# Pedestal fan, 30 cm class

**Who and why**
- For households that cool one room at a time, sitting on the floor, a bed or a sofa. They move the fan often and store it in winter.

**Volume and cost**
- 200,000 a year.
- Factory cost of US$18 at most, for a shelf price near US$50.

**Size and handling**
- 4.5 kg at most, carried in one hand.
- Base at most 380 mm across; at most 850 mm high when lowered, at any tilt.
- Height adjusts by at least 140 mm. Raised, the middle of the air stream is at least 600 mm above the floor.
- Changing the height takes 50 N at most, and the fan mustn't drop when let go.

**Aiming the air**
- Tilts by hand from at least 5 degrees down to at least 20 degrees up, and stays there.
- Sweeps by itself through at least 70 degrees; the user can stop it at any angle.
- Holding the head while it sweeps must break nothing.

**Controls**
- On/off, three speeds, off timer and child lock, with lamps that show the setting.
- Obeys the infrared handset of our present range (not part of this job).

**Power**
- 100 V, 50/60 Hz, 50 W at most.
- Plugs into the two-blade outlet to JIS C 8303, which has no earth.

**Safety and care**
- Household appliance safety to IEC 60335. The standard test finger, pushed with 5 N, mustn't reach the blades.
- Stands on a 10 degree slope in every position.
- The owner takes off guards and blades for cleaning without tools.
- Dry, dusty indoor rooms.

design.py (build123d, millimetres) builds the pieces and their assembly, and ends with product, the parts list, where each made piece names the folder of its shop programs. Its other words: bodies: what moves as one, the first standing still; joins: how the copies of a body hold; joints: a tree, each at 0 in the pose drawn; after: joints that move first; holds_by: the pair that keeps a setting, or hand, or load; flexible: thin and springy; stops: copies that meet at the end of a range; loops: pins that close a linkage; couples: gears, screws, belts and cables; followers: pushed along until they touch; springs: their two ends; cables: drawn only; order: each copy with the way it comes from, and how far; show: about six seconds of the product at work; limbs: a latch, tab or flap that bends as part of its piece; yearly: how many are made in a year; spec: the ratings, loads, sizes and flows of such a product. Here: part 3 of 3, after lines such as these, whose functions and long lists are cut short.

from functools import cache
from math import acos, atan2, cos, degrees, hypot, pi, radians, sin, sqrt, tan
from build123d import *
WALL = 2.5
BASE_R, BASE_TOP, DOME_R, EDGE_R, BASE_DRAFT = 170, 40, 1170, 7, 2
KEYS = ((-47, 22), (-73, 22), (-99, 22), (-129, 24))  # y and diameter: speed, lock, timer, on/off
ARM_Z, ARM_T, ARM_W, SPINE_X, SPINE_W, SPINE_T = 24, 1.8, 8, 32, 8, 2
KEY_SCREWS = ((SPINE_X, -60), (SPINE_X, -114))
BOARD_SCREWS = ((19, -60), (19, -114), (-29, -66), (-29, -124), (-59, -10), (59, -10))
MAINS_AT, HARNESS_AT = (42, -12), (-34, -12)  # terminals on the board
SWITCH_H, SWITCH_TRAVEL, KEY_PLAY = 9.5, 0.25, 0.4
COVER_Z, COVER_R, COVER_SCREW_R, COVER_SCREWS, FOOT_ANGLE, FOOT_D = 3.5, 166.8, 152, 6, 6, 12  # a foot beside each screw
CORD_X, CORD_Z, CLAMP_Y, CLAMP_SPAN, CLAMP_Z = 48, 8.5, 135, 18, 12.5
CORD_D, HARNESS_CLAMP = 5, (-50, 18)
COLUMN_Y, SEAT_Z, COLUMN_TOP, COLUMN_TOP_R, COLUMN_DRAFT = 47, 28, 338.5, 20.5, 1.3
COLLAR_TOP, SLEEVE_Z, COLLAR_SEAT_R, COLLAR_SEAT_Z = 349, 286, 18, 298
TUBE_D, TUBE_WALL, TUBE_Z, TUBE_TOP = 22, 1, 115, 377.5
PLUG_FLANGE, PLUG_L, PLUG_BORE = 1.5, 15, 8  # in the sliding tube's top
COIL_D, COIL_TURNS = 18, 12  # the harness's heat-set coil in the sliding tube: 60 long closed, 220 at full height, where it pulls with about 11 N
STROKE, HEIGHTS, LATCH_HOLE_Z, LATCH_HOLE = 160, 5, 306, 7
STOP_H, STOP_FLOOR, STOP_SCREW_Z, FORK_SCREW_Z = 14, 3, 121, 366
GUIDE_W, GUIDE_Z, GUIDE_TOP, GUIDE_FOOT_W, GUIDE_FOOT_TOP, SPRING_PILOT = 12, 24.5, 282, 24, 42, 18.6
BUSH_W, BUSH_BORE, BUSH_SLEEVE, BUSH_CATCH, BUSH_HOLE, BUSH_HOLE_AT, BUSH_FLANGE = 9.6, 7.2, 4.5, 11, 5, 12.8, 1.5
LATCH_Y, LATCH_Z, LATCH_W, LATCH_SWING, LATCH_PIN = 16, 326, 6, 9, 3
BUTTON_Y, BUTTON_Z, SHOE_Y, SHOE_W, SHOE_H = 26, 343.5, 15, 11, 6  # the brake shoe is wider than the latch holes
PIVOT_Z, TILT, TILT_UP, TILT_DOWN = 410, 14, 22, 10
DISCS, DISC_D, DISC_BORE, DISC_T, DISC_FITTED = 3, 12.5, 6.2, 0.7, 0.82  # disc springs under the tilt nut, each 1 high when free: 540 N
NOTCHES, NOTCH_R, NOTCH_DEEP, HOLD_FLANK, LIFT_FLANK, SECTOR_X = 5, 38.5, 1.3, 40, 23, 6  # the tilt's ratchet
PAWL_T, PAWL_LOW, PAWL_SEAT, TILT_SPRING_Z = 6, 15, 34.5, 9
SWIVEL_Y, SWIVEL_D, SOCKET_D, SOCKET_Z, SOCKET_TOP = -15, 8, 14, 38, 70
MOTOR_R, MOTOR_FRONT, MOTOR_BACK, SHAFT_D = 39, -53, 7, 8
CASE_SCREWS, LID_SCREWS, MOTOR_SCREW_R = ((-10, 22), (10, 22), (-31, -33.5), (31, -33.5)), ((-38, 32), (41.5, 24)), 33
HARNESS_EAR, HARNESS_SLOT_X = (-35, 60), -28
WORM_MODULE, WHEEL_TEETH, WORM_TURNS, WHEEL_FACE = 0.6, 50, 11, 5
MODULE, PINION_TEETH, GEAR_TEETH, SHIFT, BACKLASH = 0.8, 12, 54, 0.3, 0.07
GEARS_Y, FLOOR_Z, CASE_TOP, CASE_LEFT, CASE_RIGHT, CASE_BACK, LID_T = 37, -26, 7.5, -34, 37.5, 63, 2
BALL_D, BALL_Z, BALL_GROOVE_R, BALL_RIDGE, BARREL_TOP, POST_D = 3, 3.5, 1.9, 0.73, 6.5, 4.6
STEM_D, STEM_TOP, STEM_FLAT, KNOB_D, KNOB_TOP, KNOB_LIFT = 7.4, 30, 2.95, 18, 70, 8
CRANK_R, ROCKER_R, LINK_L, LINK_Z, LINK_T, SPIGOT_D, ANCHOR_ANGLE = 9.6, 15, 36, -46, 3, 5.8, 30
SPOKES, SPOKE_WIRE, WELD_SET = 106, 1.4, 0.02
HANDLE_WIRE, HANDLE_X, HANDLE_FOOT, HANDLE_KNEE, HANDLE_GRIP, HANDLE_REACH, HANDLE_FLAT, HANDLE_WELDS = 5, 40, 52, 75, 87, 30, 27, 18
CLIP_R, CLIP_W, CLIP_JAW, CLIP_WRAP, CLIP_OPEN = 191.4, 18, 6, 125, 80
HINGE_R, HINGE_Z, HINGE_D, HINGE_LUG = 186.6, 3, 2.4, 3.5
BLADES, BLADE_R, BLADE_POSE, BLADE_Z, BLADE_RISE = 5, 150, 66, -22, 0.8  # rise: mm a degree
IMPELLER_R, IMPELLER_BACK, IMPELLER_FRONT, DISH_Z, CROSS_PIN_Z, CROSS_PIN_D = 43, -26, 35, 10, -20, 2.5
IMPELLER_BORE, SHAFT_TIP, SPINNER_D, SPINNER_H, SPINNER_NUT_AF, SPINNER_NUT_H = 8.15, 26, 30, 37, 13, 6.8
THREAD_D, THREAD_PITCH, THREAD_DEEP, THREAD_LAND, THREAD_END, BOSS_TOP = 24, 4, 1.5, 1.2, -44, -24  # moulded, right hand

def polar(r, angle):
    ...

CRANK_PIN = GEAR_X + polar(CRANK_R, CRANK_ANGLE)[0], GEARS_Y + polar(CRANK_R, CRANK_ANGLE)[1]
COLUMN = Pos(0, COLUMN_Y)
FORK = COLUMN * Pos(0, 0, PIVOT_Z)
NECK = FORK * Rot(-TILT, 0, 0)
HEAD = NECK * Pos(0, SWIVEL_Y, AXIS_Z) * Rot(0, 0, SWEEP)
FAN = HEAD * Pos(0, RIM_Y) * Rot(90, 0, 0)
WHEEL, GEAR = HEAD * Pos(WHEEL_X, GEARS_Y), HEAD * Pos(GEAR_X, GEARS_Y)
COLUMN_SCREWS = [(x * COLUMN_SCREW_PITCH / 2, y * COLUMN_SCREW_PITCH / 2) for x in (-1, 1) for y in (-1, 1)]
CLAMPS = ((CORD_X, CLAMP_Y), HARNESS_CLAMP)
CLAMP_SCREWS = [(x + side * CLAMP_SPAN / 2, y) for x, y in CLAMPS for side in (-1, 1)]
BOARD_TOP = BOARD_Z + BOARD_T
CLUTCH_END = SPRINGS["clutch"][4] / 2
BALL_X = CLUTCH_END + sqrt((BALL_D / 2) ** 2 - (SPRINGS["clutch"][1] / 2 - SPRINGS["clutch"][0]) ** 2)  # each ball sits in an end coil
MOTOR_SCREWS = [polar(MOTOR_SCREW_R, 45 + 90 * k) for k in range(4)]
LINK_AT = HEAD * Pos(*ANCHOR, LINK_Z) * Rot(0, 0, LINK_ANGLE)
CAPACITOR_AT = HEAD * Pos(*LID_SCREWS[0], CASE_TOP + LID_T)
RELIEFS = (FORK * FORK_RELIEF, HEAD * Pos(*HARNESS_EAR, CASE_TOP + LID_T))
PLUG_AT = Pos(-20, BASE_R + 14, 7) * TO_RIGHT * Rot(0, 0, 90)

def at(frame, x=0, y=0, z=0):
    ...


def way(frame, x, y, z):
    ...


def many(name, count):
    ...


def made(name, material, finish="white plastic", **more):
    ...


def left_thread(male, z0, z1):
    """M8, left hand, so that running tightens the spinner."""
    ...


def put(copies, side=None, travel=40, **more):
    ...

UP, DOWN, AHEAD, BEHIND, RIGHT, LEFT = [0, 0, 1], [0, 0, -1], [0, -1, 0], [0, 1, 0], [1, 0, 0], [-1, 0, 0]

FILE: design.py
FORE, AFT, OVER, UNDER = way(FAN, 0, 0, 1), way(FAN, 0, 0, -1), way(HEAD, 0, 0, 1), way(HEAD, 0, 0, -1)
FRONT_SPOKES, REAR_SPOKES, KEY_NAMES = many("Front spoke", SPOKES), many("Rear spoke", SPOKES), ("speed", "lock", "timer", "power")
WIRE, COATED = "mild steel S235", "white paint"
MOTOR = "capacitor-run fan motor 100 V 40 W, 4 poles, 3 speeds, 1300 rpm, class II, with thermal fuse 125 C, shaft 8 mm with worm and left-hand M8 tip"
SWITCH, PLUG = "tactile switch 6 x 6 x 9.5, surface mount, 1.6 N", "two-blade mains plug JIS C 8303 on 1.7 m of cord 2 x 0.75, 125 V 7 A"

KEY_SWING = degrees((KEY_PLAY + SWITCH_TRAVEL) / (SPINE_X - SPINE_W / 2))
REDUCTION = WHEEL_TEETH * GEAR_TEETH / PINION_TEETH
LIFT_TOP = TUBE_Z - STOP_FLOOR
HANDLE_SPOKES = REAR_SPOKES[:HANDLE_WELDS // 2] + REAR_SPOKES[-HANDLE_WELDS // 2:]
BALLS = (("left ball", -1), ("right ball", 1))
HARNESS_Z = COVER_Z + WALL + CORD_D / 2
COIL_LOW = (GUIDE_TOP + BUSH_FLANGE + TUBE_TOP - PLUG_L - COIL_TURNS * CORD_D) / 2
HARNESS_COIL = [["stand" if k <= 2 * COIL_TURNS else "mast", at(COLUMN * Rot(0, 0, 90 * k), (COIL_D - CORD_D) / 2, 0, COIL_LOW + k * CORD_D / 4),
                 way(Rot(0, 0, 90 * k), 0, 1, CORD_D / (pi * (COIL_D - CORD_D)))] for k in range(4 * COIL_TURNS + 1)]

product = {
    "name": "Pedestal fan, 30 cm",
    "yearly": 200000,
    "pieces": {
        **made("Base", "ABS V0"), **made("Bottom cover", "ABS V0"), **made("Panel", "SAN", "#cdc9e0 translucent plastic"), **made("Keys", "ABS V0"),
        **made("Light guide", "acrylic", "#6f6a80 translucent plastic"), **made("Receiver window", "PC", "#23222e plastic"),
        **made("Control board", "FR4", "green"), **made("Cord clamp", "PA6 V0"),
        **made("Column", "ABS"), **made("Collar", "ABS"), **made("Height latch", "acetal (POM)"), **made("Tube stop", "acetal (POM)"),
        **made("Sliding tube", WIRE, COATED), **made("Guide tube", WIRE, "zinc steel"), **made("Guide foot", "ABS"), **made("Harness bush", "PA6"),
        **made("Brake shoe", "acetal (POM)"), **made("Tube plug", "PA6"), **made("Tilt pawl", "acetal (POM)"), **made("Tilt spring", "spring steel", "steel"),
        **made("Lift spring", "spring steel", "steel"), **made("Latch spring", "spring steel", "steel"), **made("Clutch spring", "spring steel", "steel"),
        **made("Fork", "ABS"), **made("Neck", "ABS"), **made("Swivel pin", "cold-heading steel C10C", "zinc steel"),
        **made("Gear case", "PBT-GF30", "grey plastic"), **made("Gear lid", "PBT-GF30", "grey plastic"), **made("Worm wheel", "acetal (POM)"),

        **made("Pinion spindle", "PA6"), **made("Crank gear", "acetal (POM)"), **made("Link", "PA6"), **made("Sweep knob", "ABS"),
        **made("Front cover", "PP V0"), **made("Rear cover", "PP V0"), **made("Guard nut", "PP"),
        **made("Impeller", "SAN", "clear"), **made("Spinner", "PP"),
        **made("Front spoke", WIRE, COATED), **made("Rear spoke", WIRE, COATED), **made("Rim wire", WIRE, COATED), **made("Front middle ring", WIRE, COATED), **made("Rear middle ring", WIRE, COATED),
        **made("Top hook", WIRE, COATED), **made("Handle", WIRE, COATED),
        **made("Centre ring", "steel DC01", COATED), **made("Guard plate", "steel DC01", COATED),
        **made("Centre cap", "PP"), **made("Rim band", "PP"), **made("Guard clip", "PP"),

        "Motor": {"bought": MOTOR, "material": "aluminium shields, steel and copper", "finish": "aluminium", "grams": 1100,
                  "threads": [{"male": False, "d": 4, "pitch": 0.7, "from": [x, y, z], "to": [x, y + deep, z]}
                              for places, y, deep in ((MOTOR_SCREWS, MOTOR_FRONT, 9), (CASE_SCREWS, MOTOR_BACK, -9)) for x, z in places]},
        "Motor shaft": {"bought": MOTOR, "material": "steel", "finish": "steel", "grams": 68,
                        "threads": [left_thread(True, SHAFT_TIP, DISH_Z - 2)]},
        "Spinner nut": {"bought": "hexagon nut M8 left hand, ISO 4032", "material": "mild steel", "finish": "zinc steel", "grams": 5, "threads": [left_thread(False, 0, SPINNER_NUT_H)]},
        "Capacitor": {"bought": "fan run capacitor 3 uF 250 V, 37 x 23 x 13, leads", "material": "abs filled with film and resin", "finish": "black plastic", "grams": 18},
        "Switch body": {"bought": SWITCH, "material": "pa6", "finish": "black plastic", "grams": 0.25},
        "Switch button": {"bought": SWITCH, "material": "pom", "finish": "grey plastic", "grams": 0.09},
        "Plug body": {"bought": PLUG, "material": "pvc", "finish": "white plastic", "grams": 8},
        "Plug blades": {"bought": PLUG, "material": "brass", "finish": "brass", "grams": 3.5},
        "Foot": {"bought": "self-adhesive rubber foot 12 x 3.5, 2 kg", "material": "rubber", "finish": "grey rubber", "grams": 0.4},
        "Tilt washer": {"bought": "large or penny washer ISO7093 M6, 18 x 1.6, zinc steel", "material": "mild steel", "finish": "zinc steel", "grams": 2.8},
        "Disc spring": {"bought": "disc spring DIN 2093 A, 12.5 x 6.2 x 0.7, 660 N", "material": "spring steel 51CrV4", "finish": "phosphated, dark grey", "grams": 0.51},
        "Link washer": {"bought": "large or penny washer ISO7093 M3, 9 x 0.8, zinc steel", "material": "mild steel", "finish": "zinc steel", "grams": 0.35},
        "Latch pin": {"bought": "grooved pin ISO 8745 3 x 24", "material": "steel", "finish": "zinc steel", "grams": 1.3},
        "Cross pin": {"bought": "slotted spring pin ISO 8752 2.5 x 16, heavy duty, 4.38 kN", "material": "spring steel", "finish": "blackened steel", "grams": 0.37, "flexible": True},
        "Strain relief": {"bought": "strain relief bushing, hole 10 x 9, round cord 5", "material": "pa6", "finish": "white plastic", "grams": 0.95},
        **{name: {"bought": "TAPPING 2.9x9.5"} for name in ("Board screw", "Clamp screw", "Knob screw", "Link screw")},
        **{name: {"bought": "TAPPING 3.5x13"} for name in ("Cover screw", "Rear screw", "Capacitor screw")},
        **{name: {"bought": size} for name, size in {
            "Key screw": "TAPPING 2.2x6.5", "Column screw": "TAPPING 3.5x16", "Lid screw": "TAPPING 3.5x9.5", "Stop screw": "TAPPING 2.9x6.5", "Fork screw": "TAPPING 3.5x6.5",
            "Case screw": "ISO7045 M4x8", "Case washer": "DIN137 M4", "Motor screw": "ISO7045 M4x8", "Motor washer": "DIN137 M4",
            "Tilt bolt": "ISO4017 M6x45", "Tilt nut": "ISO7040 M6", "Swivel screw": "TAPPING 2.9x19", "Clutch ball": "BALL 3"}.items()}},
    "bodies": {
        "stand": ["Base-1"],
        "latch": ["Height latch-1"],
        "mast": ["Sliding tube-1", "Tube plug-1", "Tube stop-1", "Stop screw-1", "Fork-1", "Fork screw-1", "Strain relief-1", "Tilt spring-1"],
        "pawl": ["Tilt pawl-1"],
        "neck": ["Neck-1", "Swivel screw-1", "Tilt bolt-1", *many("Tilt washer", 2), *many("Disc spring", DISCS), "Tilt nut-1", "Link washer-1", "Link screw-1"],
        "head": ["Motor-1", "Swivel pin-1", "Gear case-1", *many("Case washer", 4), *many("Case screw", 4), "Gear lid-1", "Strain relief-2", "Capacitor-1", "Capacitor screw-1", "Lid screw-1",
                 "Front cover-1", *many("Motor washer", 4), *many("Motor screw", 4), "Rear cover-1", "Rear screw-1", "Guard plate-1", *REAR_SPOKES, *many("Rim wire", 2), "Front middle ring-1", "Rear middle ring-1", "Handle-1",
                 "Guard nut-1", "Centre ring-1", *FRONT_SPOKES, "Top hook-1", "Centre cap-1", "Rim band-1", "Guard clip-1"],
        "rotor": ["Motor shaft-1", "Cross pin-1", "Impeller-1", "Spinner-1", "Spinner nut-1"],
        "wheel": ["Worm wheel-1"],
        "spindle": ["Pinion spindle-1", "Clutch spring-1", "Sweep knob-1", "Knob screw-1"],
        **{name: [f"Clutch ball-{k + 1}"] for k, (name, _) in enumerate(BALLS)},
        "crank": ["Crank gear-1", "Link washer-2", "Link screw-2"],
        "link": ["Link-1"],
        **{f"{name} switch": [f"Switch button-{k + 1}"] for k, name in enumerate(KEY_NAMES)}},
    "joins": [
        # spokes, hook and handle are resistance welded where the wires cross
        *[[spoke, other, "weld"] for spoke in FRONT_SPOKES for other in ("Centre ring-1", "Rim wire-2", "Front middle ring-1")],
        *[[spoke, other, "weld"] for spoke in REAR_SPOKES for other in ("Guard plate-1", "Rim wire-1", "Rear middle ring-1")],
        ["Top hook-1", "Rim wire-2", "weld"], *[["Handle-1", spoke, "weld"] for spoke in HANDLE_SPOKES],
        ["Centre cap-1", "Centre ring-1", "snap"], ["Rim band-1", "Rim wire-1", "snap"], ["Rim band-1", "Rim wire-2", "snap"], ["Guard clip-1", "Rim wire-1", "snap"], ["Guard clip-1", "Rim band-1", "snap"],
        ["Panel-1", "Base-1", "snap"], ["Strain relief-1", "Fork-1", "snap"], ["Strain relief-2", "Gear lid-1", "snap"], *[[bush, "Guide tube-1", "snap"] for bush in many("Harness bush", 2)],
        *[[foot, "Bottom cover-1", "glue"] for foot in many("Foot", COVER_SCREWS)], *[[switch, "Control board-1", "solder"] for switch in many("Switch body", len(KEYS))],
        ["Latch pin-1", "Column-1", "press"], ["Swivel pin-1", "Motor-1", "press"], ["Spinner-1", "Spinner nut-1", "overmould"],
        ["Cross pin-1", "Motor shaft-1", "press"]],
    "joints": [
        {"name": "latch", "type": "hinge", "on": "stand", "moves": "latch", "at": at(COLUMN, 0, LATCH_Y, LATCH_Z), "axis": RIGHT, "range": [0, LATCH_SWING]},
        {"name": "height", "type": "slide", "on": "stand", "moves": "mast", "at": at(COLUMN, z=COLLAR_TOP), "axis": UP, "range": [0, STROKE],
         "after": {"latch": LATCH_SWING}, "holds_by": ["Height latch-1", "Sliding tube-1"]},  # it latches at five heights
        {"name": "tilt", "type": "hinge", "on": "mast", "moves": "neck", "at": at(FORK), "axis": RIGHT, "range": [TILT - TILT_UP, TILT + TILT_DOWN], "holds_by": ["Fork-1", "Neck-1"]},
        {"name": "pawl", "type": "slide", "on": "mast", "moves": "pawl", "at": at(FORK, z=PAWL_SEAT), "axis": DOWN, "range": [0, NOTCH_DEEP]},
        {"name": "sweep", "type": "hinge", "on": "neck", "moves": "head", "at": at(NECK, 0, SWIVEL_Y, SOCKET_TOP), "axis": OVER},  # crank and link swing it through 80 degrees
        {"name": "spin", "type": "hinge", "on": "head", "moves": "rotor", "at": at(HEAD), "axis": AFT},
        {"name": "wheel", "type": "hinge", "on": "head", "moves": "wheel", "at": at(WHEEL), "axis": OVER},
        # Knob down, the balls couple the spindle to the wheel. Knob up, they hold it still in the lid and the wheel runs on alone; listed as always coupled
        {"name": "knob", "type": "slide", "on": "wheel", "moves": "spindle", "at": at(WHEEL), "axis": OVER, "range": [0, KNOB_LIFT], "holds_by": ["Clutch ball-1", "Gear lid-1"]},
        *[{"name": name, "type": "slide", "on": "spindle", "moves": name, "at": at(WHEEL, side * BALL_X, 0, BALL_Z), "axis": way(HEAD, -side, 0, 0), "range": [0, BALL_RIDGE]} for name, side in BALLS],
        {"name": "crank", "type": "hinge", "on": "head", "moves": "crank", "at": at(GEAR, z=FLOOR_Z), "axis": OVER},
        {"name": "link", "type": "hinge", "on": "neck", "moves": "link", "at": at(LINK_AT), "axis": OVER},
        *[{"name": f"{name} switch", "type": "slide", "on": "stand", "moves": f"{name} switch", "at": [0, y, BOARD_TOP + SWITCH_H], "axis": DOWN, "range": [0, SWITCH_TRAVEL]}
          for name, (y, _) in zip(KEY_NAMES, KEYS)]],
    "limbs": [{"name": f"{name} key", "of": "Keys-1", "box": [[-d / 2 - 1, y - d / 2 - 1, BOARD_TOP], [SPINE_X - SPINE_W / 2 - 0.1, y + d / 2 + 1, BASE_TOP + 6]],
               "at": [SPINE_X - SPINE_W / 2, y, ARM_Z + ARM_T / 2], "axis": [0, -1, 0], "range": [0, round(KEY_SWING, 2)]} for name, (y, d) in zip(KEY_NAMES, KEYS)],
    "followers": [{"joint": f"{name} switch", "between": [f"Switch button-{k + 1}", f"{name} key"], "toward": -1} for k, name in enumerate(KEY_NAMES)] + [
        {"joint": "pawl", "between": ["Tilt pawl-1", "Neck-1"], "toward": -1},
        *[{"joint": name, "between": [f"Clutch ball-{k + 1}", "Worm wheel-1", "Gear lid-1"], "toward": -1} for k, (name, _) in enumerate(BALLS)]],
    "stops": [
        {"joint": "latch", "at": 0, "between": ["Height latch-1", "Sliding tube-1"]}, {"joint": "latch", "at": LATCH_SWING, "between": ["Height latch-1", "Collar-1"]},
        {"joint": "height", "at": 0, "between": ["Fork-1", "Collar-1"]}, {"joint": "height", "at": STROKE, "between": ["Tube stop-1", "Collar-1"]},
        {"joint": "tilt", "at": TILT - TILT_UP, "between": ["Neck-1", "Fork-1"]}, {"joint": "tilt", "at": TILT + TILT_DOWN, "between": ["Neck-1", "Fork-1"]},
        {"joint": "knob", "at": 0, "between": ["Pinion spindle-1", "Gear case-1"]}, {"joint": "knob", "at": KNOB_LIFT, "between": ["Pinion spindle-1", "Worm wheel-1"]}],
    "couples": [{"follows": "wheel", "drive": "spin", "ratio": 1 / WHEEL_TEETH, "between": ["Worm wheel-1", "Motor shaft-1"]},
                {"follows": "crank", "drive": "wheel", "ratio": -PINION_TEETH / GEAR_TEETH, "between": ["Crank gear-1", "Pinion spindle-1"]}],
    "loops": [{"between": ["link", "crank"], "at": at(HEAD, *CRANK_PIN, LINK_Z), "axis": OVER}],
    "springs": [
        {"copy": "Lift spring-1", "from": ["stand", at(COLUMN, z=SEAT_Z)], "to": ["mast", at(COLUMN, z=LIFT_TOP)]},
        {"copy": "Latch spring-1", "from": ["stand", at(COLUMN, 0, SHOE_Y, BUTTON_Z)], "to": ["latch", at(COLUMN, 0, BUTTON_Y, BUTTON_Z)]},
        {"copy": "Tilt spring-1", "from": ["mast", at(FORK, z=TILT_SPRING_Z)], "to": ["pawl", at(FORK, z=PAWL_SEAT)]},
        {"copy": "Clutch spring-1", "from": ["left ball", at(WHEEL, -CLUTCH_END, 0, BALL_Z)], "to": ["right ball", at(WHEEL, CLUTCH_END, 0, BALL_Z)]}],
    "cables": [
        {"d": CORD_D, "finish": "white rubber", "through": [  # mains cord: 1.7 m long, drawn short
            ["stand", at(PLUG_AT, z=35), RIGHT], ["stand", [CORD_X, BASE_R, CORD_Z], AHEAD], ["stand", [CORD_X, CLAMP_Y, CLAMP_Z + 3.2], AHEAD],
            ["stand", [CORD_X, COLUMN_Y + 40, CORD_Z + 2], AHEAD], ["stand", [CORD_X, 25, CORD_Z + 2], AHEAD], ["stand", [*MAINS_AT, BOARD_TOP + 4], AHEAD]]},
        {"d": CORD_D, "finish": "white rubber", "through": [  # motor harness, common and three speeds: a PUR-sheathed coiled cord with straight tails
            ["stand", [*HARNESS_AT, BOARD_TOP + 4], BEHIND], ["stand", [*HARNESS_CLAMP, CLAMP_Z + 3.2], BEHIND],
            ["stand", [HARNESS_CLAMP[0] + 8, COLUMN_Y - 8, HARNESS_Z + 1], [0.7, 0.7, 0]], ["stand", [-16, COLUMN_Y, HARNESS_Z], RIGHT], ["stand", at(COLUMN, z=GUIDE_Z), UP], ["stand", at(COLUMN, z=GUIDE_TOP), UP],
            # the coil stretches as the mast rises, and closes by itself; its straight tails are clamped without slack in base and fork, and don't slide
            ["stand", at(COLUMN, 4, -4, COIL_LOW - 3), [0.9, 0.2, 1]], *HARNESS_COIL, ["mast", at(COLUMN, 4, 4, COIL_LOW + COIL_TURNS * CORD_D + 3), [-0.9, 0.2, 1]],
            ["mast", at(COLUMN, z=TUBE_TOP - PLUG_L), UP], ["mast", at(COLUMN, z=TUBE_TOP), UP], ["mast", at(RELIEFS[0], z=-8.4), BEHIND], ["mast", at(RELIEFS[0], z=5.6), BEHIND],
            # a free loop behind the neck, 185 mm between the two strain reliefs, takes up tilt and sweep, which together need 161
            ["neck", at(NECK, -8, 84, 16), way(NECK, -0.2, 0.2, 1)], ["head", at(HEAD, HARNESS_SLOT_X, HARNESS_EAR[1] - 1, -46), way(HEAD, -0.4, 0, 1)],
            ["head", at(RELIEFS[1], z=-8.4), OVER], ["head", at(RELIEFS[1], z=5.6), OVER], ["head", at(HEAD, -31, 42, 28), FORE], ["head", at(HEAD, -22, MOTOR_BACK, 27), FORE]]},
        *[{"d": 1.8, "finish": "black rubber", "through": [  # capacitor leads
            ["head", at(CAPACITOR_AT, x, -11.5, 9), FORE], ["head", at(HEAD, x - 38, MOTOR_BACK, top), FORE]]} for x, top in ((8, 20), (36, 32))]],
    "order": [
        {"group": "rear guard", "steps": [put("Guard plate-1"), put(REAR_SPOKES, AFT, 70), put("Rim wire-1", AFT, 70), put("Rear middle ring-1", AFT, 70), put("Handle-1", AFT)]},
        {"group": "front guard", "steps": [put("Centre ring-1"), put(FRONT_SPOKES, FORE, 70), put("Rim wire-2", FORE, 70), put("Front middle ring-1", FORE, 70), put("Top hook-1", OVER, 20)]},
        {"group": "spinner", "steps": [put("Spinner nut-1"), put("Spinner-1", FORE)]},  # joined in the mould
        {"group": "clutch", "steps": [put("Pinion spindle-1"), put("Clutch spring-1", way(HEAD, 1, 0, 0), 15), put("Clutch ball-1", way(HEAD, -1, 0, 0), 10),
                                      put("Clutch ball-2", way(HEAD, 1, 0, 0), 10), put("Worm wheel-1", OVER, 60)]},
        {"group": "gearbox", "steps": [put("Gear case-1"), put("Crank gear-1", OVER, 80), put("@clutch", OVER, 80), put("Gear lid-1", OVER, 80)]},  # gears, clutch, pawl and swivel pin are greased
        {"group": "drive", "steps": [
            put(["Motor-1", "Motor shaft-1"]), put("Swivel pin-1", UNDER, 20), put("Cross pin-1", way(FAN, *polar(1, BLADE_POSE), 0), 20),
            put("@gearbox", path=[way(FAN, 0, 0, -15), way(FAN, 0, 0, -40)], lead=pi * WORM_MODULE, at=at(HEAD)),  # the worm screws itself into the wheel
            put(many("Case washer", 4), AFT, 70), put(many("Case screw", 4), AFT, 70), put("Capacitor-1", OVER), put(["Capacitor screw-1", "Lid screw-1"], OVER),
            put("Front cover-1", FORE, 110), put(many("Motor washer", 4), FORE), put(many("Motor screw", 4), FORE)]},
        {"group": "head", "steps": [
            put("Neck-1"), put("Link-1", OVER, 10), put("Link washer-1", OVER, 10), put("Link screw-1", OVER, 20), put("@drive", OVER, 70),
            put("Swivel screw-1", LEFT), put("Link washer-2", UNDER, 80), put("Link screw-2", UNDER, 80)]},
        {"group": "mast", "steps": [  # the lift spring is pressed onto the guide over a mandrel, and the second bush shuts it in: the column is closed without load
            put("Guide tube-1"), put("Guide foot-1", DOWN), put("Harness bush-1", DOWN), put("Lift spring-1", UP, 280), put("Tube stop-1", UP, 200), put("Harness bush-2", UP),
            put("Sliding tube-1", UP, 200), put("Stop screw-1", BEHIND, 15), put("Collar-1", UP, 110),
            # the harness's lower tail is fed down the guide until the coil lies in the tube; plug and fork are threaded on its upper tail
            put("Tube plug-1", UP), put("Fork-1", UP), put("Fork screw-1", BEHIND, 15)]},
        {"group": "column", "steps": [put("Column-1"), put("@mast", UP, 330), put("Brake shoe-1", BEHIND, 20), put("Latch spring-1", BEHIND, 15), put("Height latch-1", BEHIND, 25), put("Latch pin-1", RIGHT)]},
        {"group": "board", "steps": [put("Control board-1"), *[put([f"Switch body-{k + 1}", f"Switch button-{k + 1}"], UP, 15) for k in range(len(KEYS))]]},
        put("Base-1"), put("Receiver window-1", DOWN, 35), put("Panel-1", UP, 30), put("Keys-1", DOWN, 50), put(many("Key screw", len(KEY_SCREWS)), DOWN),
        put("@column", UP, 50), put(many("Column screw", len(COLUMN_SCREWS)), DOWN, 50), put("Tilt spring-1", UP), put("Tilt pawl-1", UP),
        put("@head", OVER, 70), put("Tilt washer-1", LEFT), put("Tilt bolt-1", LEFT, 50), put("Tilt washer-2", RIGHT),
        *[put(disc, RIGHT) for disc in many("Disc spring", DISCS)], put("Tilt nut-1", RIGHT),  # the nut is drawn down until the discs stand 2.45 high
        # The harness's upper tail is gripped with 185 mm free between the two strain reliefs, and crimped to the motor's leads; its lower tail and the cord are connected before the board goes in
        put("Strain relief-1", BEHIND, 20), put("Strain relief-2", OVER), put("Rear cover-1", AFT, 120), put("Rear screw-1", AFT), put("Sweep knob-1", OVER, 50), put("Knob screw-1", OVER, 60),
        put(["Plug body-1", "Plug blades-1"], UP),
        put("Light guide-1", DOWN, 50), put("@board", DOWN), put(many("Board screw", len(BOARD_SCREWS)), DOWN), put(many("Cord clamp", len(CLAMPS)), DOWN), put(many("Clamp screw", len(CLAMP_SCREWS)), DOWN),
        put("Bottom cover-1", DOWN, 20), put(many("Cover screw", COVER_SCREWS), DOWN, 20), put(many("Foot", COVER_SCREWS), DOWN, 10),
        put("@rear guard", FORE, 90), put("Guard nut-1", path=[way(FAN, 0, 0, 16), way(FAN, 0, 0, 64)], lead=THREAD_PITCH, at=at(HEAD)), put("Impeller-1", FORE, 70), put("@spinner", FORE),
        put("@front guard", path=[way(FAN, 0, 11.5, 0), way(FAN, 0, 0, 70)]), put("Rim band-1", FORE, 70),
        put("Guard clip-1", FORE, 20, turn={"at": at(FAN, 0, -HINGE_R, HINGE_Z), "axis": way(FAN, -1, 0, 0), "angle": CLIP_OPEN}), put("Centre cap-1", FORE, 20)],
    "show": [
        {"move": {"power key": round(KEY_SWING, 2)}, "seconds": 0.3}, {"light": True, "move": {"power key": 0}, "seconds": 0.3},
        {"move": {"spin": 540}, "seconds": 1, "steady": True}, {"move": {"spin": 360 * REDUCTION}, "seconds": 3.4, "steady": True},
        {"move": {"latch": LATCH_SWING}, "seconds": 0.2}, {"move": {"height": STROKE}, "seconds": 1}, {"move": {"latch": 0, "tilt": TILT}, "seconds": 0.6}],
    "spec": {"volts": 100, "watts": 40, "grams": 3790,
             "loads": [{"joint": "wheel", "newton_metres": 0.19}]},  # the ball clutch slips at this torque, so the gears never take the motor's
}
